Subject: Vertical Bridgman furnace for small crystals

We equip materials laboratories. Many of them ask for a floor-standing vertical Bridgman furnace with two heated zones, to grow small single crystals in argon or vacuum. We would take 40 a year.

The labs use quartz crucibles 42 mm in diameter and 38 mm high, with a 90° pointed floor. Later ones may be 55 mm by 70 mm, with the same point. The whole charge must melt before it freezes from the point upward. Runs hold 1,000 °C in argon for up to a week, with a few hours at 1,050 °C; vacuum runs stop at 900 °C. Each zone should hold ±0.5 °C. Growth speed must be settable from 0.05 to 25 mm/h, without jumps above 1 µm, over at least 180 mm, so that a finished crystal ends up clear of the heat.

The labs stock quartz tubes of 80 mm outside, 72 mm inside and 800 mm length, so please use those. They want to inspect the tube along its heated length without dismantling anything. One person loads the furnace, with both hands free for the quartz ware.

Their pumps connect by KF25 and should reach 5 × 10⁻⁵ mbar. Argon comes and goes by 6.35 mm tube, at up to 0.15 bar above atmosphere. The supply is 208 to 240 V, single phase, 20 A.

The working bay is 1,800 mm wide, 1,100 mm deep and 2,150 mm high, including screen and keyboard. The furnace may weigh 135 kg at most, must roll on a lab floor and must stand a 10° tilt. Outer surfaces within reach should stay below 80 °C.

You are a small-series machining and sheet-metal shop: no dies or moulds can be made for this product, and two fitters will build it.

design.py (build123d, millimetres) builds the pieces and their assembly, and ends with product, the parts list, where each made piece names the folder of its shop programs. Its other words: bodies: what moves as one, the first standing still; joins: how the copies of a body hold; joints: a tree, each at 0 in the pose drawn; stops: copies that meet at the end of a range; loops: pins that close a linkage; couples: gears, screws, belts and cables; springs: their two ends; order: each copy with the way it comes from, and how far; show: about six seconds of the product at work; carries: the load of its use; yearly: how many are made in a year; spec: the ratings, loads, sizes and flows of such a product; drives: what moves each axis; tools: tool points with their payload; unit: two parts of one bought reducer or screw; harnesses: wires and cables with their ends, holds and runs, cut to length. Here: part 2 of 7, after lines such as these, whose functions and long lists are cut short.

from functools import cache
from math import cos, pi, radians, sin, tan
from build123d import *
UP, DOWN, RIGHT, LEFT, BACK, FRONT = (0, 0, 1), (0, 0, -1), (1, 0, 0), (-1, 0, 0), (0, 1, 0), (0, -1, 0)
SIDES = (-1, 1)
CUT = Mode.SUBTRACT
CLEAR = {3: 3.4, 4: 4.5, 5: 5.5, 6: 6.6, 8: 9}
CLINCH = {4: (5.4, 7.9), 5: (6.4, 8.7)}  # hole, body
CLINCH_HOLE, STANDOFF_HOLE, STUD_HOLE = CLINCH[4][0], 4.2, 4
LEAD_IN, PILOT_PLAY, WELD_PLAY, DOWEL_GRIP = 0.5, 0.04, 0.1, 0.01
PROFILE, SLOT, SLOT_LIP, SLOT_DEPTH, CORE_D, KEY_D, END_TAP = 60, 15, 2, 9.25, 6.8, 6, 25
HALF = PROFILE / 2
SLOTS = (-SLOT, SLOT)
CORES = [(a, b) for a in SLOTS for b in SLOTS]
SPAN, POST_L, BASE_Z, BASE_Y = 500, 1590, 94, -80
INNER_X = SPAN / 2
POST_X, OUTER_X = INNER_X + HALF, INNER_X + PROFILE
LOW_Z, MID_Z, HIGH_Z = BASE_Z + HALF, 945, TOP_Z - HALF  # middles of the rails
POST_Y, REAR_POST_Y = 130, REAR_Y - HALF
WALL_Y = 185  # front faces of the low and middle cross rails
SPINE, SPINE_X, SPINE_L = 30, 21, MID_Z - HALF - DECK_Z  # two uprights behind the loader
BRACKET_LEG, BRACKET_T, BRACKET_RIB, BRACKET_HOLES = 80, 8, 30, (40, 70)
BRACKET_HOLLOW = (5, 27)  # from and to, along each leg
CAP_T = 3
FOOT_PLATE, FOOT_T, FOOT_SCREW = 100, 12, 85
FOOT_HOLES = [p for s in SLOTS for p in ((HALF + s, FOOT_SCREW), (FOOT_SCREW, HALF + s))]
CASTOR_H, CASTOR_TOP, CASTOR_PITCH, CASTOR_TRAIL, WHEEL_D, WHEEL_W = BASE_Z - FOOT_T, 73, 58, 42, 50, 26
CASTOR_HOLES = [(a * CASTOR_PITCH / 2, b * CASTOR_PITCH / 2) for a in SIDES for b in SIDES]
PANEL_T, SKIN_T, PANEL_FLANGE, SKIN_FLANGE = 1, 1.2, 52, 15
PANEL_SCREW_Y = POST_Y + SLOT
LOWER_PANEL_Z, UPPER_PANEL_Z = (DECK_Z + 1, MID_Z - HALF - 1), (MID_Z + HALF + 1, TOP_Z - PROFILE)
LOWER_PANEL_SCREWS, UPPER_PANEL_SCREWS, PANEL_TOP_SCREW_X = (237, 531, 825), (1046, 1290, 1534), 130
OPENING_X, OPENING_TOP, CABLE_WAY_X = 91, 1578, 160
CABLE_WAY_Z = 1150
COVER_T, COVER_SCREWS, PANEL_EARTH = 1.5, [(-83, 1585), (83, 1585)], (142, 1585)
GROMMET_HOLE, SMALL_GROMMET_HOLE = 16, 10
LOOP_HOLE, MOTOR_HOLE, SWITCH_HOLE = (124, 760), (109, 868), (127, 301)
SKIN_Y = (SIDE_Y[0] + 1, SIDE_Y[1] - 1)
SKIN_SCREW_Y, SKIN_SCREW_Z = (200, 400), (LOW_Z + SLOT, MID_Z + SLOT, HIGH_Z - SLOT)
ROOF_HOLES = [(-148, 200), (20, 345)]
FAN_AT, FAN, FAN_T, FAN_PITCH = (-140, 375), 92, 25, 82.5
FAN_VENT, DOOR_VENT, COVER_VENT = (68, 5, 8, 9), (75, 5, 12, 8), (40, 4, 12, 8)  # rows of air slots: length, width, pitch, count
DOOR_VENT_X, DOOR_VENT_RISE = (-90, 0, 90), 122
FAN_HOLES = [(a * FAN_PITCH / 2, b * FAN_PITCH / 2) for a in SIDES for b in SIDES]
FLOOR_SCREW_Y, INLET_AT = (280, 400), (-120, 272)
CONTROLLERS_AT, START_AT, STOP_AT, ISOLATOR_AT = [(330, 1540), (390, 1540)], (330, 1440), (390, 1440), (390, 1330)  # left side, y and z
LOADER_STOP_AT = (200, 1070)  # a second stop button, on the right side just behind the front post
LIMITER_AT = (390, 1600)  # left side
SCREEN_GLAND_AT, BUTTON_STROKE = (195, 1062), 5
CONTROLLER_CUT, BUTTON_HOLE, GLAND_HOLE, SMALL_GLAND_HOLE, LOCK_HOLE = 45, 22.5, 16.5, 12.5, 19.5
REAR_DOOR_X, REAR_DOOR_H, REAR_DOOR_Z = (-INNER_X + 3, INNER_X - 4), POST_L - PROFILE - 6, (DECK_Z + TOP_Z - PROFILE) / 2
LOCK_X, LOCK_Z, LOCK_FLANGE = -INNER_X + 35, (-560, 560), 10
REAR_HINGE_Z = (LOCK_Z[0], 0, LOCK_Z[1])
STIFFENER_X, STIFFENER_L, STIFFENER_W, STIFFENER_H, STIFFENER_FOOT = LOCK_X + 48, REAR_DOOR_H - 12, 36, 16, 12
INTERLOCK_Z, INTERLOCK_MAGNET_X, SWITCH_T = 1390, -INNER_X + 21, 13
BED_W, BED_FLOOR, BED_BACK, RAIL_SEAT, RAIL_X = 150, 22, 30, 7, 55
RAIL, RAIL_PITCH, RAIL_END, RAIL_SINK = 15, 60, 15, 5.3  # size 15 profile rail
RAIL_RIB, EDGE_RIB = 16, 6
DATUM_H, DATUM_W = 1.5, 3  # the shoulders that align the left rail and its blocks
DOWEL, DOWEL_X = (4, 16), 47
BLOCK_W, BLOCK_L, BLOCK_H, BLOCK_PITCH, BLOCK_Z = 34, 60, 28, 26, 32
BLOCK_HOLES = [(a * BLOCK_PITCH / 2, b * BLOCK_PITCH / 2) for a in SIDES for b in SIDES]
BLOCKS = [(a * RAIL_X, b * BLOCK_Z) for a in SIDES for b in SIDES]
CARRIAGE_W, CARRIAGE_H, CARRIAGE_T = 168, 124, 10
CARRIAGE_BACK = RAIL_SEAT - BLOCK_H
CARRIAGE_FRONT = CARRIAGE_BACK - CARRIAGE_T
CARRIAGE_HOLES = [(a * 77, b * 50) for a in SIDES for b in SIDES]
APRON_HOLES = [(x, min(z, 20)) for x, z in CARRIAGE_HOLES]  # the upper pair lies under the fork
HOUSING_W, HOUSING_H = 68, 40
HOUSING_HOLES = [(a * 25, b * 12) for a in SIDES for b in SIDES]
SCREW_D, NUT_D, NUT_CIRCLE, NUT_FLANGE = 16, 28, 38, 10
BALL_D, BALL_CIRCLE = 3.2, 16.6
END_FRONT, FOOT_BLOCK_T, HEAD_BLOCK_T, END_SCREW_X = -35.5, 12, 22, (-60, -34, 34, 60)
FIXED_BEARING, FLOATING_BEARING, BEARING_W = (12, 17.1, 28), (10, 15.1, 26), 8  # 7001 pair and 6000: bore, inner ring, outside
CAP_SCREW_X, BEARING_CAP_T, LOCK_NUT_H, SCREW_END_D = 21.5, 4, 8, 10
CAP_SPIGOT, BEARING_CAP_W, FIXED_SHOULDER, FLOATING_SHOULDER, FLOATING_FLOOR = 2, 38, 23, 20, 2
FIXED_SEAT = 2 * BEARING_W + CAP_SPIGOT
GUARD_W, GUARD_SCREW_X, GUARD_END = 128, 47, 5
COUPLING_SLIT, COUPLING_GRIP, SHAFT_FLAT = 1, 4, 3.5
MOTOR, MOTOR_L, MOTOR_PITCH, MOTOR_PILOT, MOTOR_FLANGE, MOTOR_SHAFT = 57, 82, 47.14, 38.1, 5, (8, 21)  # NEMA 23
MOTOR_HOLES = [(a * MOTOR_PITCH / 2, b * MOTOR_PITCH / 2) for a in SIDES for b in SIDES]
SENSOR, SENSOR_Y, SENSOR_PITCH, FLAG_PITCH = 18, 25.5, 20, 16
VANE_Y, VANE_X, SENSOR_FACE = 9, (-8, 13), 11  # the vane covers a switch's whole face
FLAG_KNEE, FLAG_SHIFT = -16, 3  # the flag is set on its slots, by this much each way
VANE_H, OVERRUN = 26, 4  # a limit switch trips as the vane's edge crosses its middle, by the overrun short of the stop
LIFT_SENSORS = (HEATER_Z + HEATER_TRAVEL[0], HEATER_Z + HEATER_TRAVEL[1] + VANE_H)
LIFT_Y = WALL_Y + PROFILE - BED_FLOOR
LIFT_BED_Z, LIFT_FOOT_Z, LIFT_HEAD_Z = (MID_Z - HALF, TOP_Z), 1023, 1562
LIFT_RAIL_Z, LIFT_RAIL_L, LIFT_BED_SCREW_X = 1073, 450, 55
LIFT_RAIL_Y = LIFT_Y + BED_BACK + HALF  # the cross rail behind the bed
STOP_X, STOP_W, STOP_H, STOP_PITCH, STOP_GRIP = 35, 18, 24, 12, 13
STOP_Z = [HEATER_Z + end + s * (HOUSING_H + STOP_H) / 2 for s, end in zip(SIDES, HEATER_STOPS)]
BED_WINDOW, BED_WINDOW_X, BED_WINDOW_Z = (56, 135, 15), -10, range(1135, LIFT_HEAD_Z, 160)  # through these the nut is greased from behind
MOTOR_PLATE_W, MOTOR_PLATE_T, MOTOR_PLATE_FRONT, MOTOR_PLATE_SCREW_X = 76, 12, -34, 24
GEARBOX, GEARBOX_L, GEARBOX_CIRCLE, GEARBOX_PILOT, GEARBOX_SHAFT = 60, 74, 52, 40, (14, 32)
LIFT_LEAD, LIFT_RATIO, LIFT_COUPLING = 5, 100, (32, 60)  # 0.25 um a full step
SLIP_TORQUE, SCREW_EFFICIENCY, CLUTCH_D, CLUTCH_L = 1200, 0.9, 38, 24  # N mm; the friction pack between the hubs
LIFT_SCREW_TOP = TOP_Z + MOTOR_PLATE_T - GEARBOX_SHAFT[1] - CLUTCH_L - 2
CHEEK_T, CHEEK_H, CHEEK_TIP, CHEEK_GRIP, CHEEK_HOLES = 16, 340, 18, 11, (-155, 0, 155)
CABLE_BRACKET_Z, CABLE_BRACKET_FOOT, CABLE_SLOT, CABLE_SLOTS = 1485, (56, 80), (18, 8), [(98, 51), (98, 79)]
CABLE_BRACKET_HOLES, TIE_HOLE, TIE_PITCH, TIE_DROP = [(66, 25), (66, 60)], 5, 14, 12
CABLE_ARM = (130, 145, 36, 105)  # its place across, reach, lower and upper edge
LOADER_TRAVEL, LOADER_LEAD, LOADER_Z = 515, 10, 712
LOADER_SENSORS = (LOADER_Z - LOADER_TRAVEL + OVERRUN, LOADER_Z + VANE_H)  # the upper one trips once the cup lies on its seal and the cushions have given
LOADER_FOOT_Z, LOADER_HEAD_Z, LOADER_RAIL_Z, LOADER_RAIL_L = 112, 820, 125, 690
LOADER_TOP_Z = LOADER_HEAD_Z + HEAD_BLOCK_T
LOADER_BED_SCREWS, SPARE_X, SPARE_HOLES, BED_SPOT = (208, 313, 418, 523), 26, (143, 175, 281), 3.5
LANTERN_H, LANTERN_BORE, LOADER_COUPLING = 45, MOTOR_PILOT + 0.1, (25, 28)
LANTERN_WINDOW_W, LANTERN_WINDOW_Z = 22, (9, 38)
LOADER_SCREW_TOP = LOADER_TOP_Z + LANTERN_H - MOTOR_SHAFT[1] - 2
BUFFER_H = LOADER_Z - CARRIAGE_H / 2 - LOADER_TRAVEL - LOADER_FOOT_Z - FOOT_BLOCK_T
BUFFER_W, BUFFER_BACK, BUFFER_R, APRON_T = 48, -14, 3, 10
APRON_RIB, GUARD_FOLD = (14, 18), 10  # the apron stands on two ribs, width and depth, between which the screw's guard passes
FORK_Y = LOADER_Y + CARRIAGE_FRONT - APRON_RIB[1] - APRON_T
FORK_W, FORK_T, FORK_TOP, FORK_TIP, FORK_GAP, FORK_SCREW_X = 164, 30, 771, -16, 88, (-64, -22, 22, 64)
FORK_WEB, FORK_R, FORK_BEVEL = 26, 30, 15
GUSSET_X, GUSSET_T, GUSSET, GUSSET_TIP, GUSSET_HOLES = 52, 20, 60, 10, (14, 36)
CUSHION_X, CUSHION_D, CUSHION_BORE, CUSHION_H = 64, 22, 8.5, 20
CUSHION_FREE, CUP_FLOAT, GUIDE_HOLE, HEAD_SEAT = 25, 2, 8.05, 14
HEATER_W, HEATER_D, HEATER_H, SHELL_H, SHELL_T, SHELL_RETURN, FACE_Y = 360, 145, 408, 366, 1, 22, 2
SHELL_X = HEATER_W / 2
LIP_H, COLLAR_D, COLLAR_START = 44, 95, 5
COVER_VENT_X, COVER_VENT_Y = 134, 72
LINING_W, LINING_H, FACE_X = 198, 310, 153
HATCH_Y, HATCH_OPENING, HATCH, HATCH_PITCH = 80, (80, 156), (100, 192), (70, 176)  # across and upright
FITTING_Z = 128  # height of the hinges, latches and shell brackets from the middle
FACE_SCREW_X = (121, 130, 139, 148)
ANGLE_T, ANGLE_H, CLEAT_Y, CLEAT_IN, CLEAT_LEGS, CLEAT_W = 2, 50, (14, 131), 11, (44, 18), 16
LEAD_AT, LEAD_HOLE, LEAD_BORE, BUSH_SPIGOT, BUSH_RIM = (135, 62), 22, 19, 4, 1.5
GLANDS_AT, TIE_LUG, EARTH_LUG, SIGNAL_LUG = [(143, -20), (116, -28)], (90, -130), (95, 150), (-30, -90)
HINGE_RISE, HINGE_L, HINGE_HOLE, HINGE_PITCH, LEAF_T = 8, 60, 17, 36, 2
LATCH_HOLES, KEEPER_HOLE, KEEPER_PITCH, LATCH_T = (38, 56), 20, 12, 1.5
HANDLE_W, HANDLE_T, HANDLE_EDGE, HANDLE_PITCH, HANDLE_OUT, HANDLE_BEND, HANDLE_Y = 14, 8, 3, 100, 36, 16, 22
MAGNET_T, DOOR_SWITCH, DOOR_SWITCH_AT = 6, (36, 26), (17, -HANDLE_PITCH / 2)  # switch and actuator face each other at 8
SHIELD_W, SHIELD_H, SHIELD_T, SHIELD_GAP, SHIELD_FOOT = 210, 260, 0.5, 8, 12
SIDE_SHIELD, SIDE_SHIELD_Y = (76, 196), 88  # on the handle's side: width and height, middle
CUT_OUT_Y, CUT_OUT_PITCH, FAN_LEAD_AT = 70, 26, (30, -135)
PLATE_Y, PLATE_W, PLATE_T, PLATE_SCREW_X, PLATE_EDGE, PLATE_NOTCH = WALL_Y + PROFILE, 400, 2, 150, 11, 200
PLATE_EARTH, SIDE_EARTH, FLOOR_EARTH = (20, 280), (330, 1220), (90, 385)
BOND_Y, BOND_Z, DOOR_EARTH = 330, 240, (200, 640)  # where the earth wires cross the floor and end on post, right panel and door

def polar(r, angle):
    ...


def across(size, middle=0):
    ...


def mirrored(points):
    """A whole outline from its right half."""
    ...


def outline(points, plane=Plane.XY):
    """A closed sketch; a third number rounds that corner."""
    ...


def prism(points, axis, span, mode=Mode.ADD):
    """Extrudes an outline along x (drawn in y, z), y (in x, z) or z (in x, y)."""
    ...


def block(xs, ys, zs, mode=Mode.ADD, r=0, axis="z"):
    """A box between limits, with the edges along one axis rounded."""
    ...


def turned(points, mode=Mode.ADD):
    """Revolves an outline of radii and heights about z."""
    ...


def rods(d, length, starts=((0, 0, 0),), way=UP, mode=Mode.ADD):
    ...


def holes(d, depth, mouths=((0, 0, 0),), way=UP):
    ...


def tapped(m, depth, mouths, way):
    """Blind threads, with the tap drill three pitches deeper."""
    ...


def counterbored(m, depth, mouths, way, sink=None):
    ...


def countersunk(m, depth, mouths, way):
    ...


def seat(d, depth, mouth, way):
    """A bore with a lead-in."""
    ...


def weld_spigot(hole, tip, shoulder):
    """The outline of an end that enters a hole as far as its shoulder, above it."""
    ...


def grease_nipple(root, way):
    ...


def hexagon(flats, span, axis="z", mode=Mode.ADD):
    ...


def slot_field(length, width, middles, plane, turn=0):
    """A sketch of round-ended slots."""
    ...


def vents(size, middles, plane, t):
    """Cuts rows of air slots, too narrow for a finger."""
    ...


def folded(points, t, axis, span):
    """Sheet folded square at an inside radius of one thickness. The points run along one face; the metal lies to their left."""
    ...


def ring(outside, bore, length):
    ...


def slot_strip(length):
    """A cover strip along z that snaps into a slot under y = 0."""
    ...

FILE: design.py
def make_post_strip():
    return slot_strip(POST_L - BRACKET_LEG)


def make_rail_strip():
    return slot_strip(SPAN)


def make_middle_strip():
    return slot_strip(SPAN - 2 * BRACKET_LEG)


def make_low_strip():
    return slot_strip(INNER_X - BRACKET_LEG - BED_W / 2)


def make_toe_strip():
    return slot_strip(POST_Y - HALF - BRACKET_LEG - BASE_Y)


@cache
def make_corner_bracket():
    """Cut from a ribbed angle section; its legs lie along x and y."""
    t, leg, rib, (near, far) = BRACKET_T, BRACKET_LEG, BRACKET_RIB, BRACKET_HOLLOW
    with BuildPart() as piece:
        prism([(0, 0), (leg, 0), (leg, t, 2), (rib, t), (t, rib), (t, leg, 2), (0, leg)], "z", across(PROFILE))
        prism([(near, near, 1), (far, near, 1), (near, far, 1)], "z", across(PROFILE), CUT)
        holes(CLEAR[8], t, [(u, 0, z) for u in BRACKET_HOLES for z in SLOTS], BACK)
        holes(CLEAR[8], t, [(0, u, z) for u in BRACKET_HOLES for z in SLOTS], RIGHT)
    return piece.part


@cache
def make_end_cap():
    with BuildPart() as piece:
        block(across(PROFILE), across(PROFILE), (0, CAP_T), r=2)
        chamfer(piece.edges().group_by(Axis.Z)[-1], 0.8)
        rods(CORE_D + 0.04, 8, [(*c, 0) for c in CORES], DOWN)
    return piece.part


@cache
def make_castor_plate():
    """Ties a base rail to a cross rail; the origin is its outer upper corner."""
    size, middle = FOOT_PLATE, CASTOR_TOP / 2
    with BuildPart() as piece:
        prism([(0, 0, 2), (size, 0, 2), (size, PROFILE, 2), (PROFILE, size, 2), (0, size, 2)], "z", (-FOOT_T, 0))
        counterbored(8, FOOT_T, [(*p, -FOOT_T) for p in FOOT_HOLES], UP)
        holes(6, FOOT_T, [(middle + x, middle + y, 0) for x, y in CASTOR_HOLES], DOWN)
    return piece.part


@cache
def make_castor_mount():
    """The castor's parts are drawn about its swivel axis, from the floor."""
    with BuildPart() as piece:
        block(across(CASTOR_TOP), across(CASTOR_TOP), (CASTOR_H - 3, CASTOR_H), r=6)
        rods(62, 5, [(0, 0, CASTOR_H - 3)], DOWN)
        rods(16, 14, [(0, 0, CASTOR_H - 3)], DOWN)
        holes(CLEAR[6], 3, [(*p, CASTOR_H) for p in CASTOR_HOLES], DOWN)
    return piece.part


@cache
def make_castor_body():
    top, axle = CASTOR_H - 8.1, WHEEL_D / 2
    with BuildPart() as piece:
        turned([(0, 12), (33, 12), (36, 30, 30), (35, 60, 20), (31, top, 3), (0, top)])
        prism([(10, 12), (CASTOR_TRAIL + 10, 15, 7), (CASTOR_TRAIL + 10, 40, 14), (30, 62), (10, 62)], "y", across(40))
        holes(WHEEL_D + 4, WHEEL_W + 1, [(CASTOR_TRAIL, -(WHEEL_W + 1) / 2, axle)], BACK)
        rods(8, 46, [(CASTOR_TRAIL, -23, axle)], BACK)
        block(across(46), across(80), (41, 58), CUT, 2, "y")
        holes(16.1, 10, [(0, 0, top)], DOWN)
        holes(12, 50, [(0, 0, 12)])
    return piece.part


@cache
def make_castor_wheel():
    r = WHEEL_D / 2
    with BuildPart() as piece:
        turned([(4.05, -WHEEL_W / 2), (r, -WHEEL_W / 2, 4), (r, WHEEL_W / 2, 4), (4.05, WHEEL_W / 2)])
    return piece.part


@cache
def make_castor_foot():
    with BuildPart() as piece:
        turned([(0, 2), (23, 2, 2), (23, 11, 3), (6, 11), (6, 61), (0, 61)])
    return piece.part


@cache
def make_castor_thumbwheel():
    with BuildPart() as piece:
        prism([polar(21 if k % 4 < 2 else 18.5, 7.5 * k) for k in range(48)], "z", (44, 58))
        holes(12, 14, [(0, 0, 44)])
    return piece.part


# ---------------------------------------------------------------- Cabinet
def panel_channel(zs):
    """A front panel's web, behind which y = 0, with both edges folded forward along the posts."""
    folded([(INNER_X, -PANEL_FLANGE), (INNER_X, 0), (-INNER_X, 0), (-INNER_X, -PANEL_FLANGE)], PANEL_T, "z", zs)


@cache
def make_lower_panel():
    foot = LOWER_PANEL_Z[0]
    with BuildPart() as piece:
        panel_channel((0, LOWER_PANEL_Z[1] - foot))
        holes(CLEAR[5], SPAN, [(-INNER_X, PANEL_SCREW_Y - WALL_Y, z - foot) for z in LOWER_PANEL_SCREWS], RIGHT)
        holes(8, PANEL_T, [(s * SPINE_X, 0, z - foot) for s in SIDES for z in LOADER_BED_SCREWS], FRONT)
        holes(GROMMET_HOLE, PANEL_T, [(x, 0, z - foot) for x, z in (LOOP_HOLE, MOTOR_HOLE)], FRONT)
        holes(SMALL_GROMMET_HOLE, PANEL_T, [(SWITCH_HOLE[0], 0, SWITCH_HOLE[1] - foot)], FRONT)
    return piece.part


@cache
def make_upper_panel():
    foot = UPPER_PANEL_Z[0]
    top, sill, lintel = UPPER_PANEL_Z[1] - foot, CABLE_WAY_Z - foot, OPENING_TOP - foot
    with BuildPart() as piece:
        panel_channel((0, top - BRACKET_LEG - 1))
        block(across(SPAN - 4 * PANEL_T), (-PANEL_T, 0), (0, top - 2 * PANEL_T))
        folded([(0, lintel), (0, top), (-PANEL_FLANGE, top)], PANEL_T, "x", across(SPAN - 2 * BRACKET_LEG - 2))
        prism([(-OPENING_X, 0), (OPENING_X, 0), (OPENING_X, sill, 3), (CABLE_WAY_X, sill, 3), (CABLE_WAY_X, lintel, 3), (-OPENING_X, lintel, 3)], "y", (-PANEL_T, 0), CUT)
        holes(CLEAR[5], SPAN, [(-INNER_X, PANEL_SCREW_Y - WALL_Y, z - foot) for z in UPPER_PANEL_SCREWS], RIGHT)
        holes(CLEAR[5], PANEL_T, [(s * PANEL_TOP_SCREW_X, PANEL_SCREW_Y - WALL_Y, top) for s in SIDES], DOWN)
        holes(CLINCH_HOLE, PANEL_T, [(x, 0, z - foot) for x, z in COVER_SCREWS], FRONT)
        holes(CLEAR[4], PANEL_T, [(PANEL_EARTH[0], 0, PANEL_EARTH[1] - foot)], FRONT)
    return piece.part


@cache
def make_drive_cover():
    with BuildPart() as piece:
        block(across(2 * OPENING_X), (-COVER_T, 0), (0, UPPER_PANEL_Z[1] - OPENING_TOP - 3), r=2, axis="y")
        holes(CLEAR[4], COVER_T, [(x, 0, z - OPENING_TOP) for x, z in COVER_SCREWS], FRONT)
    return piece.part


@cache
def side_skin(side):
    """A side sheet that lies on x = 0, from the base rail's middle, with its edges folded in between the rails."""
    front, back = (y - SKIN_Y[0] for y in SKIN_Y)
    path = [(-side * SKIN_FLANGE, front), (side * SKIN_T, front), (side * SKIN_T, back), (-side * SKIN_FLANGE, back)]
    with BuildPart() as piece:
        block((0, side * SKIN_T), (front + 2 * SKIN_T, back - 2 * SKIN_T), (0, HIGH_Z - LOW_Z))
        for low, high in ((LOW_Z, MID_Z), (MID_Z, HIGH_Z)):
            folded(path[::side], SKIN_T, "z", (low - LOW_Z + HALF + 3, high - LOW_Z - HALF - 3))
        holes(CLEAR[5], SKIN_T, [(0, y - SKIN_Y[0], z - LOW_Z) for y in SKIN_SCREW_Y for z in SKIN_SCREW_Z], (side, 0, 0))
    return piece.part


@cache
def make_right_panel():
    with BuildPart() as piece:
        add(side_skin(1))
        holes(STUD_HOLE, SKIN_T, [(0, BOND_Y - SKIN_Y[0], BOND_Z - LOW_Z)], RIGHT)
        holes(BUTTON_HOLE, SKIN_T, [(0, LOADER_STOP_AT[0] - SKIN_Y[0], LOADER_STOP_AT[1] - LOW_Z)], RIGHT)
    return piece.part


@cache
def make_left_panel():
    with BuildPart() as piece:
        add(side_skin(-1))
        for y, z in (*CONTROLLERS_AT, LIMITER_AT):
            block((-SKIN_T, 0), across(CONTROLLER_CUT, y - SKIN_Y[0]), across(CONTROLLER_CUT, z - LOW_Z), CUT)  # IEC 61554, 48 x 48
        holes(BUTTON_HOLE, SKIN_T, [(0, y - SKIN_Y[0], z - LOW_Z) for y, z in (START_AT, STOP_AT, ISOLATOR_AT)], LEFT)
        for d, (y, z) in ((STUD_HOLE, SIDE_EARTH), (SMALL_GLAND_HOLE, SCREEN_GLAND_AT)):
            holes(d, SKIN_T, [(0, y - SKIN_Y[0], z - LOW_Z)], LEFT)
    return piece.part


def fan_opening(plane, t):
    vents(FAN_VENT, [(0, 0)], plane, t)
    holes(CLEAR[4], t, [plane.from_local_coords(p) for p in FAN_HOLES], plane.z_dir)


@cache
def make_roof():
    front, back = SKIN_Y
    with BuildPart() as piece:
        block(across(2 * OUTER_X - 4), (front + 2 * SKIN_T, back - 2 * SKIN_T), (0, SKIN_T))
        folded([(back, -SKIN_FLANGE), (back, SKIN_T), (front, SKIN_T), (front, -SKIN_FLANGE)], SKIN_T, "x", across(SPAN - 6))
        block(across(MOTOR_PLATE_W + 2), (LIFT_Y + MOTOR_PLATE_FRONT - 1, LIFT_RAIL_Y + HALF + 1), (0, SKIN_T), CUT, 2)
        holes(CLEAR[5], SKIN_T, [(s * (POST_X - SLOT), y, 0) for s in SIDES for y in SKIN_SCREW_Y])
        holes(GROMMET_HOLE, SKIN_T, [(*p, 0) for p in ROOF_HOLES])
        fan_opening(Plane((*FAN_AT, 0), RIGHT, UP), SKIN_T)
    return piece.part


@cache
def make_floor():
    with BuildPart() as piece:
        block(across(2 * POST_X), (PLATE_Y + PLATE_T + 1, SKIN_Y[1] - 2 * SKIN_T), (0, SKIN_T))
        folded([(SKIN_Y[1], -SKIN_FLANGE), (SKIN_Y[1], SKIN_T), (SKIN_Y[1] - SKIN_FLANGE, SKIN_T)], SKIN_T, "x", across(SPAN - 6))
        holes(CLEAR[5], SKIN_T, [(s * (POST_X - SLOT), y, 0) for s in SIDES for y in FLOOR_SCREW_Y])
        holes(GLAND_HOLE, SKIN_T, [(*INLET_AT, 0)])
        holes(STUD_HOLE, SKIN_T, [(*FLOOR_EARTH, 0)])
    return piece.part


@cache
def make_rear_door():
    """A shallow pan whose outer face is y = 0, with air slots low down."""
    (left, right), (low, high), bend = REAR_DOOR_X, across(REAR_DOOR_H), 2 * SKIN_T
    with BuildPart() as piece:
        folded([(right, -SKIN_FLANGE), (right, 0), (left, 0), (left, -LOCK_FLANGE)], SKIN_T, "z", (low + bend, high - bend))
        folded([(-SKIN_FLANGE, low), (0, low), (0, high), (-SKIN_FLANGE, high)], SKIN_T, "x", (left + bend, right - bend))
        vents(DOOR_VENT, [(x, low + DOOR_VENT_RISE) for x in DOOR_VENT_X], Plane.XZ, SKIN_T)
        holes(CLEAR[5], SKIN_T, [(POST_X - SLOT - 2 * HINGE_HOLE, 0, z) for middle in REAR_HINGE_Z for z in across(HINGE_PITCH, middle)], FRONT)
        holes(LOCK_HOLE, SKIN_T, [(LOCK_X, 0, z) for z in LOCK_Z], FRONT)
        for d, (x, z) in ((STUD_HOLE, DOOR_EARTH), (CLEAR[5], (INTERLOCK_MAGNET_X, INTERLOCK_Z))):
            holes(d, SKIN_T, [(x, 0, z - REAR_DOOR_Z)], FRONT)
    return piece.part


def hat_section(width, depth, foot, t, length):
    """Sheet along z, whose two feet lie on y = 0."""
    folded(mirrored([(width / 2 + foot, 0), (width / 2, 0), (width / 2, -depth)]), t, "z", across(length))


@cache
def make_door_stiffener():
    """Spot welded inside the rear door, it makes a closed beam of the edge that the locks hold."""
    with BuildPart() as piece:
        hat_section(STIFFENER_W, STIFFENER_H, STIFFENER_FOOT, SKIN_T, STIFFENER_L)
    return piece.part


@cache
def make_lock_housing():
    with BuildPart() as piece:
        turned([(0, -12), (9.5, -12), (9.5, 0), (14, 0), (12, 4), (0, 4)])
        holes(10.1, 16, [(0, 0, -12)])
    return piece.part


@cache
def make_lock_spindle():
    with BuildPart() as piece:
        turned([(0, -12.1), (5, -12.1), (5, 4), (8, 4), (8, 6), (0, 6)])
        block(across(7), across(7), (-15.1, 13), r=1)
    return piece.part


@cache
def make_lock_tongue():
    """Enters the rear post's slot."""
    with BuildPart() as piece:
        block((-9, 38), across(16), (-15.1, -12.1), r=4)
        block(across(7), across(7), (-15.1, -12.1), CUT, 1)
    return piece.part


@cache
def make_cabinet_switch():
    """Its +y face answers to the pot magnet on the rear door."""
    with BuildPart() as piece:
        block(across(SENSOR_PITCH + 16), (-8, 30), (0, SWITCH_T), r=3)
        holes(CLEAR[4], SWITCH_T, [(x, 0, 0) for x in across(SENSOR_PITCH)])
    return piece.part


@cache
def make_tie_mount():
    with BuildPart() as piece:
        block(across(28), across(28), (0, 2), r=2)
        block(across(8), across(12), (2, 5.5))
        block(across(8), across(6), (2, 4), CUT)
    return piece.part


# ---------------------------------------------------------------- Slides
def rail_holes(length):
    return range(RAIL_END, length, RAIL_PITCH)


def slide_bed(span, foot, head, rail_z, rail_l, sensors):
    """What both beds share: floor, rail seats, datum shoulder, edge ribs, and the holes for rails, end blocks and limit switches. z = 0 is the bed's lower end."""
    base = span[0]
    ways, ends = (foot + FOOT_BLOCK_T - base, head - base), (foot + FOOT_BLOCK_T / 2 - base, head + HEAD_BLOCK_T / 2 - base)
    block(across(BED_W), (BED_FLOOR, BED_BACK), (0, span[1] - base))
    for s in SIDES:
        block(across(RAIL_RIB, s * RAIL_X), (RAIL_SEAT, BED_FLOOR), ways)
        block((s * (BED_W / 2 - EDGE_RIB), s * BED_W / 2), (RAIL_SEAT, BED_FLOOR), ways)
    block((RAIL / 2 - RAIL_X, RAIL / 2 - RAIL_X + DATUM_W), (RAIL_SEAT - DATUM_H, BED_FLOOR), ways)
    tapped(4, 9, [(s * RAIL_X, RAIL_SEAT, rail_z + z - base) for s in SIDES for z in rail_holes(rail_l)], BACK)
    countersunk(5, BED_BACK - BED_FLOOR, [(x, BED_BACK, z) for x in END_SCREW_X for z in ends], FRONT)
    holes(DOWEL[0] - DOWEL_GRIP, BED_BACK - BED_FLOOR, [(s * DOWEL_X, BED_BACK, z) for s in SIDES for z in ends], FRONT)
    tapped(3, 8, [(BED_W / 2, SENSOR_Y, z - base) for middle in sensors for z in across(SENSOR_PITCH, middle)], LEFT)


def bed_windows():
    with BuildSketch(Plane.XZ.offset(-BED_BACK)) as windows:
        with Locations(*[(BED_WINDOW_X, z - LIFT_BED_Z[0]) for z in BED_WINDOW_Z]):
            RectangleRounded(*BED_WINDOW)
    return windows.sketch


@cache
def make_heater_bed():
    base, floor = LIFT_BED_Z[0], BED_BACK - BED_FLOOR
    with BuildPart() as piece:
        slide_bed(LIFT_BED_Z, LIFT_FOOT_Z, LIFT_HEAD_Z, LIFT_RAIL_Z, LIFT_RAIL_L, LIFT_SENSORS)
        holes(CLEAR[8], floor, [(s * LIFT_BED_SCREW_X, BED_FLOOR, z + line - base) for s in SIDES for z in (MID_Z, HIGH_Z) for line in SLOTS], BACK)
        holes(4, floor, [(STOP_X, BED_FLOOR, z - base) for middle in STOP_Z for z in across(STOP_PITCH, middle)], BACK)
        holes(4, floor, [(x, BED_FLOOR, CABLE_BRACKET_Z + z - base) for x, z in CABLE_BRACKET_HOLES], BACK)
        extrude(bed_windows(), floor, dir=FRONT, mode=CUT)
    return piece.part


@cache
def make_loader_bed():
    fixings = [(s * x, BED_FLOOR, z - LOADER_FOOT_Z) for s in SIDES for x, row in ((SPINE_X, LOADER_BED_SCREWS), (SPARE_X, SPARE_HOLES)) for z in row]
    with BuildPart() as piece:
        slide_bed((LOADER_FOOT_Z, LOADER_TOP_Z), LOADER_FOOT_Z, LOADER_HEAD_Z, LOADER_RAIL_Z, LOADER_RAIL_L, LOADER_SENSORS)
        counterbored(6, BED_BACK - BED_FLOOR, fixings, BACK, BED_SPOT)
    return piece.part


@cache
def make_guide_rail(length):
    """Stands on y = 0."""
    with BuildPart() as piece:
        prism(mirrored([(RAIL / 2, 0), (RAIL / 2, -4), (5.5, -6), (5.5, -9), (RAIL / 2, -11), (RAIL / 2, -13.5), (6, -RAIL)]), "z", (0, length))
        mouths = [(0, -RAIL, z) for z in rail_holes(length)]
        holes(CLEAR[4], RAIL, mouths, BACK)
        holes(7.5, RAIL_SINK, mouths, BACK)
    return piece.part


@cache
def make_guide_block():
    """With a wiper at each end, and a grease nipple toward +z."""
    with BuildPart() as piece:
        block(across(BLOCK_W), (-BLOCK_H, -4.3), across(40))
        block(across(BLOCK_W - 1), (1 - BLOCK_H, -4.3), across(BLOCK_L - 5))
        block(across(BLOCK_W - 2), (2 - BLOCK_H, -4.3), across(BLOCK_L))
        grease_nipple((0, 6.5 - BLOCK_H, BLOCK_L / 2), UP)
        prism(mirrored([(7.55, 0), (7.55, -4), (5.55, -6), (5.55, -9), (7.55, -11), (7.55, -13.5), (6.05, -RAIL - 0.05)]), "z", across(BLOCK_L), CUT)
        holes(4, 6, [(x, -BLOCK_H, z) for x, z in BLOCK_HOLES], BACK)
    return piece.part


def end_block(t):
    block(across(BED_W), (END_FRONT, BED_FLOOR), (0, t))
    tapped(5, 10, [(x, BED_FLOOR, t / 2) for x in END_SCREW_X], FRONT)
    dowels = [(s * DOWEL_X, BED_FLOOR, t / 2) for s in SIDES]
    holes(DOWEL[0], 9, dowels, FRONT)
    holes(DOWEL[0] - 0.2, 11, dowels, FRONT)
    tapped(3, 8, [(s * GUARD_SCREW_X, END_FRONT, FOOT_BLOCK_T / 2) for s in SIDES], BACK)


@cache
def make_foot_block():
    """Holds the floating bearing, whose outer ring can slide."""
    with BuildPart() as piece:
        end_block(FOOT_BLOCK_T)
        seat(FLOATING_BEARING[2], FOOT_BLOCK_T - FLOATING_FLOOR, (0, 0, FOOT_BLOCK_T), DOWN)
        holes(FLOATING_SHOULDER, FOOT_BLOCK_T)
    return piece.part


@cache
def make_head_block():
    """The screw hangs from the bearing pair on this block's shoulder."""
    with BuildPart() as piece:
        end_block(HEAD_BLOCK_T)
        seat(FIXED_BEARING[2], FIXED_SEAT, (0, 0, HEAD_BLOCK_T), DOWN)
        holes(FIXED_SHOULDER, HEAD_BLOCK_T)
        tapped(5, 10, [(s * CAP_SCREW_X, 0, HEAD_BLOCK_T) for s in SIDES], DOWN)
    return piece.part


def cap_spigot():
    """Centres in the head block's bore and clamps the outer rings; the lock nut turns inside it."""
    r = (FIXED_BEARING[2] - PILOT_PLAY) / 2
    turned([(0, -CAP_SPIGOT), (r - LEAD_IN, -CAP_SPIGOT), (r, LEAD_IN - CAP_SPIGOT), (r, 0), (0, 0)])
    holes(FIXED_SHOULDER, BEARING_CAP_T + CAP_SPIGOT, [(0, 0, -CAP_SPIGOT)])


@cache
def make_bearing_cap():
    with BuildPart() as piece:
        block(across(MOTOR), across(BEARING_CAP_W), (0, BEARING_CAP_T), r=5)
        cap_spigot()
        holes(CLEAR[5], BEARING_CAP_T, [(s * CAP_SCREW_X, 0, 0) for s in SIDES])
    return piece.part


@cache
def ball_screw(foot, head, top, lead):
    """A right-hand ball track between two journals; z = 0 is the shoulder under the fixed bearings."""
    shoulder = head + HEAD_BLOCK_T - FIXED_SEAT
    low, neck, end = foot + 1 - shoulder, 2 * BEARING_W + LOCK_NUT_H + 0.5, top - shoulder
    r, journal, tail = SCREW_D / 2, FIXED_BEARING[0] / 2, SCREW_END_D / 2
    with BuildPart() as track:
        with BuildLine() as path:
            Helix(lead, lead, BALL_CIRCLE / 2)
        with BuildSketch(Plane.XZ):
            with Locations((BALL_CIRCLE / 2, 0)):
                Circle(BALL_D / 2)
        sweep(path=path.wire(), is_frenet=True)
    with BuildPart() as piece:
        turned([(0, low), (tail - 0.5, low), (tail, low + 0.5), (tail, low + 9), (7, low + 9), (r, low + 11), (r, 0), (journal, 0), (journal, neck), (tail, neck), (tail, end - 0.5), (tail - 0.5, end), (0, end)])
        with Locations(*[Pos(0, 0, z) * Rot(0, 0, 90) for z in range(low + 14, -lead - 2, lead)]):
            add(track.part, mode=CUT)
    return piece.part


def make_heater_ball_screw():
    return ball_screw(LIFT_FOOT_Z, LIFT_HEAD_Z, LIFT_SCREW_TOP, LIFT_LEAD)


def make_loader_ball_screw():
    return ball_screw(LOADER_FOOT_Z, LOADER_HEAD_Z, LOADER_SCREW_TOP, LOADER_LEAD)


def nut_bolts(z):
    return [(*polar(NUT_CIRCLE / 2, a), z) for a in range(45, 360, 90)]


@cache
def make_ball_nut(length):
    """DIN 69051 flanged nut; z = 0 is the flange's seat."""
    with BuildPart() as piece:
        rods(48, NUT_FLANGE, way=DOWN)
        block(across(48), across(40), (-NUT_FLANGE, 0), Mode.INTERSECT)
        rods(NUT_D - 0.03, length - NUT_FLANGE)
        grease_nipple((-23.5, 0, -NUT_FLANGE / 2), LEFT)
        holes(SCREW_D + 0.1, length, [(0, 0, -NUT_FLANGE)])
        holes(CLEAR[5], NUT_FLANGE, nut_bolts(0), DOWN)
    return piece.part


@cache
def make_nut_housing():
    with BuildPart() as piece:
        block(across(HOUSING_W), (CARRIAGE_BACK, BED_FLOOR - 2), across(HOUSING_H))
        seat(NUT_D, HOUSING_H, (0, 0, -HOUSING_H / 2), UP)
        tapped(5, 12, nut_bolts(-HOUSING_H / 2), UP)
        tapped(5, 13, [(x, CARRIAGE_BACK, z) for x, z in HOUSING_HOLES], BACK)
    return piece.part


@cache
def make_lock_nut():
    with BuildPart() as piece:
        turned([(6, 0), (8.25, 0), (8.25, 1), (10.5, 1), (10.5, LOCK_NUT_H), (6, LOCK_NUT_H)])
        block(across(19), across(19), (0, LOCK_NUT_H), Mode.INTERSECT)
    return piece.part


def coupling_screws(size, y):
    return [(size[0] / 2 - 4, y, z) for z in across(size[1] - 10)]


@cache
def make_coupling(size, shaft, middle=6):
    """A flexible coupling with slit hubs, between the screw's end below and a shaft above."""
    r, half = size[0] / 2, size[1] / 2
    with BuildPart() as piece:
        turned([(SCREW_END_D / 2, -half), (r, -half), (r, -4), (r - 2, -4), (r - 2, 4), (r, 4), (r, half), (shaft / 2, half), (shaft / 2, 0), (SCREW_END_D / 2, 0)])
        for s in SIDES:
            block((0, r), across(COUPLING_SLIT), (s * middle / 2, s * half), CUT)
        holes(3, r, coupling_screws(size, 0), BACK)
        holes(CLEAR[3], r, coupling_screws(size, 0), FRONT)
        holes(6, r, coupling_screws(size, -COUPLING_GRIP), FRONT)
    return piece.part


@cache
def make_slip_coupling():
    """Between its hubs lie friction discs, disc springs and the nut that sets them."""
    low, high = across(CLUTCH_L)
    with BuildPart() as piece:
        add(make_coupling(LIFT_COUPLING, GEARBOX_SHAFT[0], CLUTCH_L + 6))
        rods(CLUTCH_D, CLUTCH_L / 2, [(0, 0, low)])
        rods(CLUTCH_D - 4, CLUTCH_L, [(0, 0, low)])
        hexagon(CLUTCH_D - 3, (high - 6, high))
    return piece.part


@cache
def make_carriage():
    with BuildPart() as piece:
        block(across(CARRIAGE_W), (CARRIAGE_FRONT, CARRIAGE_BACK), across(CARRIAGE_H))
        block((-CARRIAGE_W / 2, -RAIL_X - BLOCK_W / 2), (CARRIAGE_BACK, CARRIAGE_BACK + DATUM_H), across(CARRIAGE_H))
        counterbored(4, CARRIAGE_T, [(x + u, CARRIAGE_FRONT, z + v) for x, z in BLOCKS for u, v in BLOCK_HOLES], BACK)
        counterbored(5, CARRIAGE_T, [(x, CARRIAGE_FRONT, z) for x, z in HOUSING_HOLES], BACK)
        holes(5, CARRIAGE_T + DATUM_H, [(x, CARRIAGE_FRONT, z) for x, z in sorted({*CARRIAGE_HOLES, *APRON_HOLES})], BACK)
        tapped(3, 8, [(CARRIAGE_W / 2, CARRIAGE_BACK - CARRIAGE_T / 2, z) for z in across(FLAG_PITCH)], LEFT)
    return piece.part


@cache
def make_switch_flag():
    """On the carriage's right edge, x = 0; its vane rises from the carriage's middle."""
    with BuildPart() as piece:
        folded([(COVER_T, CARRIAGE_FRONT), (COVER_T, FLAG_KNEE), (VANE_X[1], FLAG_KNEE), (VANE_X[1], VANE_Y), (VANE_X[0], VANE_Y)], COVER_T, "z", (0, VANE_H))
        block((0, COVER_T), (CARRIAGE_FRONT, CARRIAGE_BACK), across(FLAG_PITCH + 2 * FLAG_SHIFT + 10))
        slots = slot_field(CLEAR[3] + 2 * FLAG_SHIFT, CLEAR[3], [(CARRIAGE_BACK - CARRIAGE_T / 2, z) for z in across(FLAG_PITCH)], Plane.YZ, 90)
        extrude(slots, COVER_T, mode=CUT)
    return piece.part


@cache
def make_limit_switch():
    """On the bed's right edge, x = 0; it senses toward -y."""
    with BuildPart() as piece:
        block((0, SENSOR), (SENSOR_FACE, SENSOR_FACE + SENSOR), across(36), r=2, axis="y")
        holes(CLEAR[3], SENSOR, [(0, SENSOR_Y, z) for z in across(SENSOR_PITCH)], RIGHT)
        holes(10, 0.3, [(SENSOR / 2, SENSOR_FACE, 0)], BACK)
    return piece.part


@cache
def make_stop_block():
    with BuildPart() as piece:
        block(across(STOP_W), (-STOP_W, 0), across(STOP_H))
        counterbored(4, STOP_W, [(0, -STOP_W, z) for z in across(STOP_PITCH)], BACK, STOP_W - STOP_GRIP)
    return piece.part


@cache
def make_motor_case():
    """Stepper with a spring-applied brake at its rear; the shaft leaves z = 0 downward."""
    a = MOTOR / 2
    with BuildPart() as piece:
        block(across(MOTOR), across(MOTOR), (0, MOTOR_FLANGE), r=4)
        prism(mirrored([(18, -a, 1), (18, -18, 4), (a, -18, 1), (a, 18, 1), (18, 18, 4), (18, a, 1)]), "z", (MOTOR_FLANGE, MOTOR_L))
        turned([(27.5, 55), (40, 55), (40, 56), (27.5, 56)], CUT)
        rods(MOTOR_PILOT, 1.6, way=DOWN)
        holes(MOTOR_SHAFT[0] + 0.1, 42, [(0, 0, -1.6)])
        holes(5, MOTOR_FLANGE, [(*p, 0) for p in MOTOR_HOLES])
    return piece.part


@cache
def make_motor_shaft():
    with BuildPart() as piece:
        rods(MOTOR_SHAFT[0], MOTOR_SHAFT[1] + 40, [(0, 0, -MOTOR_SHAFT[1])])
        block(across(MOTOR_SHAFT[0]), (SHAFT_FLAT, MOTOR_SHAFT[0]), (-MOTOR_SHAFT[1], -2), CUT)
    return piece.part


def gearbox_bolts(z):
    return [(*polar(GEARBOX_CIRCLE / 2, a), z) for a in range(45, 360, 90)]


@cache
def make_gearbox_case():
    with BuildPart() as piece:
        rods(GEARBOX - 1, GEARBOX_L)
        block(across(GEARBOX), across(GEARBOX), (GEARBOX_L - 28, GEARBOX_L), r=4)
        rods(GEARBOX_PILOT - 0.03, 3, way=DOWN)
        holes(GEARBOX_SHAFT[0] + 0.1, GEARBOX_L + 3, [(0, 0, -3)])
        holes(MOTOR_PILOT + 0.05, 2, [(0, 0, GEARBOX_L)], DOWN)
        holes(5, 11, gearbox_bolts(0))
        holes(4, 10, [(*p, GEARBOX_L) for p in MOTOR_HOLES], DOWN)
    return piece.part


@cache
def make_gearbox_output():
    with BuildPart() as piece:
        rods(GEARBOX_SHAFT[0], GEARBOX_SHAFT[1] + 40, [(0, 0, -GEARBOX_SHAFT[1])])
    return piece.part


@cache
def make_gearbox_input():
    with BuildPart() as piece:
        rods(GEARBOX_SHAFT[0], 30, [(0, 0, 40.5)])
        add(Pos(0, 0, GEARBOX_L) * make_motor_shaft(), mode=CUT)
    return piece.part

@cache
def make_motor_plate():
    rail = LIFT_RAIL_Y - LIFT_Y
    with BuildPart() as piece:
        block(across(MOTOR_PLATE_W), (MOTOR_PLATE_FRONT, rail + HALF), (0, MOTOR_PLATE_T), r=3)
        seat(GEARBOX_PILOT, MOTOR_PLATE_T, (0, 0, MOTOR_PLATE_T), DOWN)
        counterbored(5, MOTOR_PLATE_T, gearbox_bolts(0), UP)
        holes(CLEAR[8], MOTOR_PLATE_T, [(s * MOTOR_PLATE_SCREW_X, rail + line, 0) for s in SIDES for line in SLOTS])
    return piece.part


def lantern_window():
    return outline(mirrored([(LANTERN_WINDOW_W / 2, z, 6) for z in LANTERN_WINDOW_Z]), Plane.XZ)


@cache
def make_motor_lantern():
    """Carries the loader's motor and caps its fixed bearings; the window reaches the coupling."""
    with BuildPart() as piece:
        block(across(MOTOR), across(MOTOR), (0, LANTERN_H), r=3)
        seat(LANTERN_BORE, LANTERN_H - BEARING_CAP_T, (0, 0, LANTERN_H), DOWN)
        cap_spigot()
        extrude(lantern_window(), MOTOR / 2, dir=FRONT, mode=CUT)
        counterbored(5, LANTERN_H, [(s * CAP_SCREW_X, 0, LANTERN_H) for s in SIDES], DOWN, LANTERN_H - BEARING_CAP_T)
        tapped(4, 10, [(*p, LANTERN_H) for p in MOTOR_HOLES], DOWN)
    return piece.part


@cache
def make_screw_guard():
    length = LIFT_HEAD_Z - LIFT_FOOT_Z
    with BuildPart() as piece:
        block(across(GUARD_W), (-COVER_T, 0), (-GUARD_END, length + GUARD_END), r=2, axis="y")
        holes(CLEAR[3], COVER_T, [(s * GUARD_SCREW_X, 0, z) for s in SIDES for z in (0, length)], FRONT)
    return piece.part


@cache
def make_loader_guard():
    """Longer than the heater's guard, so its edges are folded forward to stiffen it."""
    length, edge = LOADER_HEAD_Z - LOADER_FOOT_Z, GUARD_W / 2
    with BuildPart() as piece:
        folded([(edge, -GUARD_FOLD), (edge, 0), (-edge, 0), (-edge, -GUARD_FOLD)], COVER_T, "z", (-GUARD_END, length + GUARD_END))
        holes(CLEAR[3], COVER_T, [(s * GUARD_SCREW_X, 0, h) for s in SIDES for h in (0, length)], FRONT)
    return piece.part


@cache
def make_heater_cheek():
    """Reaches from the heater's back, y = 0, past the screw guard to the carriage."""
    depth = LIFT_Y + CARRIAGE_FRONT - HEATER_D
    half = [(0, CHEEK_H / 2), (CHEEK_TIP, CHEEK_H / 2), (depth, CARRIAGE_H / 2)]
    with BuildPart() as piece:
        prism(half + [(y, -z) for y, z in reversed(half)], "x", across(CHEEK_T))
        counterbored(5, depth, [(0, 0, z) for _, z in CARRIAGE_HOLES[:2]], BACK, depth - CHEEK_GRIP)
        tapped(6, 13, [(0, 0, z) for z in CHEEK_HOLES], BACK)
    return piece.part


@cache
def make_cable_bracket():
    """Behind the heater bed; the heater's two cable loops hang from the end of its arm."""
    (x, reach, low, high), (heel, toe) = CABLE_ARM, CABLE_BRACKET_FOOT
    knee = x - 4 * PLATE_T
    with BuildPart() as piece:
        prism([(heel, 0, 2), (toe, 0, 2), (knee, low), (knee, high), (heel, high, 2)], "y", (0, PLATE_T))
        folded([(knee, 0), (x, 0), (x, reach + TIE_PITCH)], PLATE_T, "z", (low, high))
        extrude(slot_field(*CABLE_SLOT, CABLE_SLOTS, Plane.XZ, 90), -PLATE_T, mode=CUT)
        holes(CLEAR[4], PLATE_T, [(u, 0, z) for u, z in CABLE_BRACKET_HOLES], BACK)
        holes(TIE_HOLE, PLATE_T, [(x, y, high - TIE_DROP) for y in across(TIE_PITCH, reach)], LEFT)
    return piece.part


@cache
def make_loader_buffer():
    with BuildPart() as piece:
        block(across(BUFFER_W), (END_FRONT, BUFFER_BACK), (0, BUFFER_H), r=BUFFER_R)
    return piece.part


def fork_screws():
    """Where the fork and its gussets are screwed to the apron: x and z."""
    gussets = [(s * GUSSET_X, FORK_TOP - FORK_T - z) for s in SIDES for z in GUSSET_HOLES]
    return [(x, FORK_TOP - FORK_T / 2) for x in FORK_SCREW_X] + gussets


@cache
def make_loader_apron():
    width, depth = APRON_RIB
    with BuildPart() as piece:
        block(across(CARRIAGE_W), (0, APRON_T), across(CARRIAGE_H))
        for s in SIDES:
            block((s * (CARRIAGE_W / 2 - width), s * CARRIAGE_W / 2), (APRON_T, APRON_T + depth), across(CARRIAGE_H))
        counterbored(5, APRON_T + depth, [(x, 0, z) for x, z in APRON_HOLES], BACK)
        counterbored(5, APRON_T, [(x, APRON_T, z - LOADER_Z) for x, z in fork_screws()], FRONT)
    return piece.part


@cache
def make_loader_fork():
    """About the tube's axis; z = 0 is its top."""
    gap = FORK_GAP / 2
    with BuildPart() as piece:
        prism(mirrored([(gap, FORK_Y - FORK_WEB, FORK_R), (gap, 0), (gap + FORK_BEVEL, FORK_TIP), (FORK_W / 2, FORK_TIP, 2), (FORK_W / 2, FORK_Y)]), "z", (-FORK_T, 0))
        holes(GUIDE_HOLE, FORK_T, [(s * CUSHION_X, 0, 0) for s in SIDES], DOWN)
        holes(HEAD_SEAT, CUP_FLOAT, [(s * CUSHION_X, 0, -FORK_T) for s in SIDES])
        tapped(5, 13, [(x, FORK_Y, -FORK_T / 2) for x in FORK_SCREW_X], FRONT)
    return piece.part


@cache
def make_fork_gusset():
    with BuildPart() as piece:
        prism([(0, 0), (-GUSSET, 0), (-GUSSET, -GUSSET_TIP), (-GUSSET_TIP, -GUSSET), (0, -GUSSET)], "x", across(GUSSET_T))
        tapped(5, 13, [(0, 0, -z) for z in GUSSET_HOLES], FRONT)
    return piece.part


def make_cushion():
    """Drawn at its free length."""
    return ring(CUSHION_D, CUSHION_BORE, CUSHION_FREE)


# ---------------------------------------------------------------- Heater
def hinge_screws():
    """Holes in a shell's side, as y and z."""
    return [(HINGE_HOLE, z) for s in SIDES for z in across(HINGE_PITCH, s * FITTING_Z)]


def latch_screws():
    return [(y, s * FITTING_Z) for s in SIDES for y in LATCH_HOLES]


def keeper_screws():
    return [(KEEPER_HOLE, z) for s in SIDES for z in across(KEEPER_PITCH, s * FITTING_Z)]


def door_switch_screws():
    return [(DOOR_SWITCH_AT[0], z) for z in across(SENSOR_PITCH, DOOR_SWITCH_AT[1])]


def cheek_screws():
    return [(x, z) for x, _ in CARRIAGE_HOLES[::2] for z in CHEEK_HOLES]


def face_screws(door):
    """Three screws a bracket beside the latches; beside the hinges two, and four where the door's weight hangs on the rear half."""
    return [(x, z) for x in (*[-u for u in FACE_SCREW_X[:3]], *FACE_SCREW_X[::2 if door else 1]) for z in across(2 * FITTING_Z)]


def hatch_screws(x):
    return [(x, y, z) for y in across(HATCH_PITCH[0], HATCH_Y) for z in across(HATCH_PITCH[1])]


def outer_shell():
    folded(mirrored([(SHELL_X - SHELL_RETURN, FACE_Y), (SHELL_X, FACE_Y), (SHELL_X, HEATER_D)]), SHELL_T, "z", across(SHELL_H))
    holes(CLEAR[5], SHELL_T, [(SHELL_X, *p) for p in hinge_screws()], LEFT)


@cache
def make_rear_shell():
    with BuildPart() as piece:
        outer_shell()
        holes(CLEAR[3], SHELL_T, [(-SHELL_X, *p) for p in keeper_screws() + door_switch_screws()], RIGHT)
        holes(CLEAR[6], SHELL_T, [(x, HEATER_D, z) for x, z in cheek_screws()], FRONT)
        for d, (x, z) in zip((GLAND_HOLE, GLAND_HOLE, SMALL_GROMMET_HOLE), (*GLANDS_AT, FAN_LEAD_AT)):
            holes(d, SHELL_T, [(x, HEATER_D, z)], FRONT)
        fan_opening(Plane((0, HEATER_D, 0), RIGHT, FRONT), SHELL_T)
        block((-SHELL_X, SHELL_T - SHELL_X), across(HATCH_OPENING[0], HATCH_Y), across(HATCH_OPENING[1]), CUT, 5, "x")
        holes(CLINCH_HOLE, SHELL_T, hatch_screws(-SHELL_X), RIGHT)
    return piece.part


@cache
def make_service_hatch():
    """Lies on the rear shell's left side, x = 0."""
    with BuildPart() as piece:
        block((-SHELL_T, 0), across(HATCH[0], HATCH_Y), across(HATCH[1]), r=5, axis="x")
        holes(CLEAR[4], SHELL_T, hatch_screws(0), LEFT)
    return piece.part


@cache
def make_door_shell():
    with BuildPart() as piece:
        outer_shell()
        holes(CLEAR[3], SHELL_T, [(-SHELL_X, *p) for p in latch_screws()], RIGHT)
        holes(CLEAR[5], SHELL_T, [(-SHELL_X, HANDLE_Y, z) for z in across(HANDLE_PITCH)], RIGHT)
    return piece.part


@cache
def make_heat_shield(width=SHIELD_W, height=SHIELD_H):
    """A hat section whose feet, y = 0, are spot welded inside the door's shell; air rises on both sides of it."""
    with BuildPart() as piece:
        hat_section(width, SHIELD_GAP, SHIELD_FOOT, SHIELD_T, height)
    return piece.part


def make_side_shield():
    return make_heat_shield(*SIDE_SHIELD)


@cache
def make_lead_bush():
    """Welded into a face plate, which lies under z = 0; the conduit slides through it as the door swings."""
    bore, rim = LEAD_BORE / 2, LEAD_HOLE / 2 + 1
    with BuildPart() as piece:
        turned([(bore, LEAD_IN - BUSH_SPIGOT), (bore + LEAD_IN, -BUSH_SPIGOT), *weld_spigot(LEAD_HOLE, -BUSH_SPIGOT, 0), (rim, 0), (rim, BUSH_RIM),
                (bore + LEAD_IN, BUSH_RIM), (bore, BUSH_RIM - LEAD_IN)])
    return piece.part


@cache
def make_shell_bracket():
    """Joins face plate and outer shell, and takes the screws of a hinge, latch or keeper."""
    wall, face = SHELL_X - SHELL_T, FACE_Y + SHELL_T
    with BuildPart() as piece:
        folded([(FACE_SCREW_X[0] - 6, face), (wall, face), (wall, LATCH_HOLES[1] + 7)], ANGLE_T, "z", across(ANGLE_H))
        holes(3, ANGLE_T, [(x, face, 0) for x in FACE_SCREW_X], BACK)
        holes(CLINCH[5][0], ANGLE_T, [(wall, HINGE_HOLE, z) for z in across(HINGE_PITCH)], LEFT)
        holes(3, ANGLE_T, [(wall, y, 0) for y in LATCH_HOLES] + [(wall, KEEPER_HOLE, z) for z in across(KEEPER_PITCH)], LEFT)
    return piece.part


@cache
def make_cover_cleat():
    """Spot welded inside the shell, on x = 0; an end cover lies on z = 0."""
    with BuildPart() as piece:
        folded([(0, -CLEAT_LEGS[0]), (0, 0), (-CLEAT_LEGS[1], 0)], ANGLE_T, "y", across(CLEAT_W))
        holes(4, ANGLE_T, [(-CLEAT_IN, 0, 0)], DOWN)
    return piece.part


def cover_screws():
    return [(s * (SHELL_X - SHELL_T - CLEAT_IN), y, 0) for s in SIDES for y in CLEAT_Y]


@cache
def make_end_cover():
    """A pan whose outer face is z = 0; its slots let air rise between shell and casing."""
    t, skirt, bend = SHELL_T, (HEATER_H - SHELL_H) / 2, 2 * SHELL_T
    with BuildPart() as piece:
        folded([(HEATER_D, -skirt), (HEATER_D, 0), (FACE_Y, 0), (FACE_Y, -LIP_H)], t, "x", across(HEATER_W - 2 * bend))
        folded(mirrored([(SHELL_X, -skirt), (SHELL_X, 0)]), t, "y", (FACE_Y + bend, HEATER_D - bend))
        for s in SIDES:
            block((s * FACE_X, s * SHELL_X), (FACE_Y, FACE_Y + t), (-LIP_H, -skirt), CUT)
        holes(COLLAR_D, t, way=DOWN)
        block(across(COLLAR_D), (0, FACE_Y + bend), (-LIP_H, 0), CUT)
        holes(CLEAR[4], t, cover_screws(), DOWN)
        vents(COVER_VENT, [(s * COVER_VENT_X, COVER_VENT_Y) for s in SIDES], Plane.XY, -t)
    return piece.part


@cache
def make_cover_collar():
    """A rolled strip that lines the end cover's notch."""
    with BuildPart() as piece:
        section = [(COLLAR_D / 2, -LIP_H), (COLLAR_D / 2 + SHELL_T, -LIP_H), (COLLAR_D / 2 + SHELL_T, -SHELL_T), (COLLAR_D / 2, -SHELL_T)]
        revolve(outline(section, Plane.XZ.rotated((0, 0, COLLAR_START))), Axis.Z, 180 - 2 * COLLAR_START)
    return piece.part
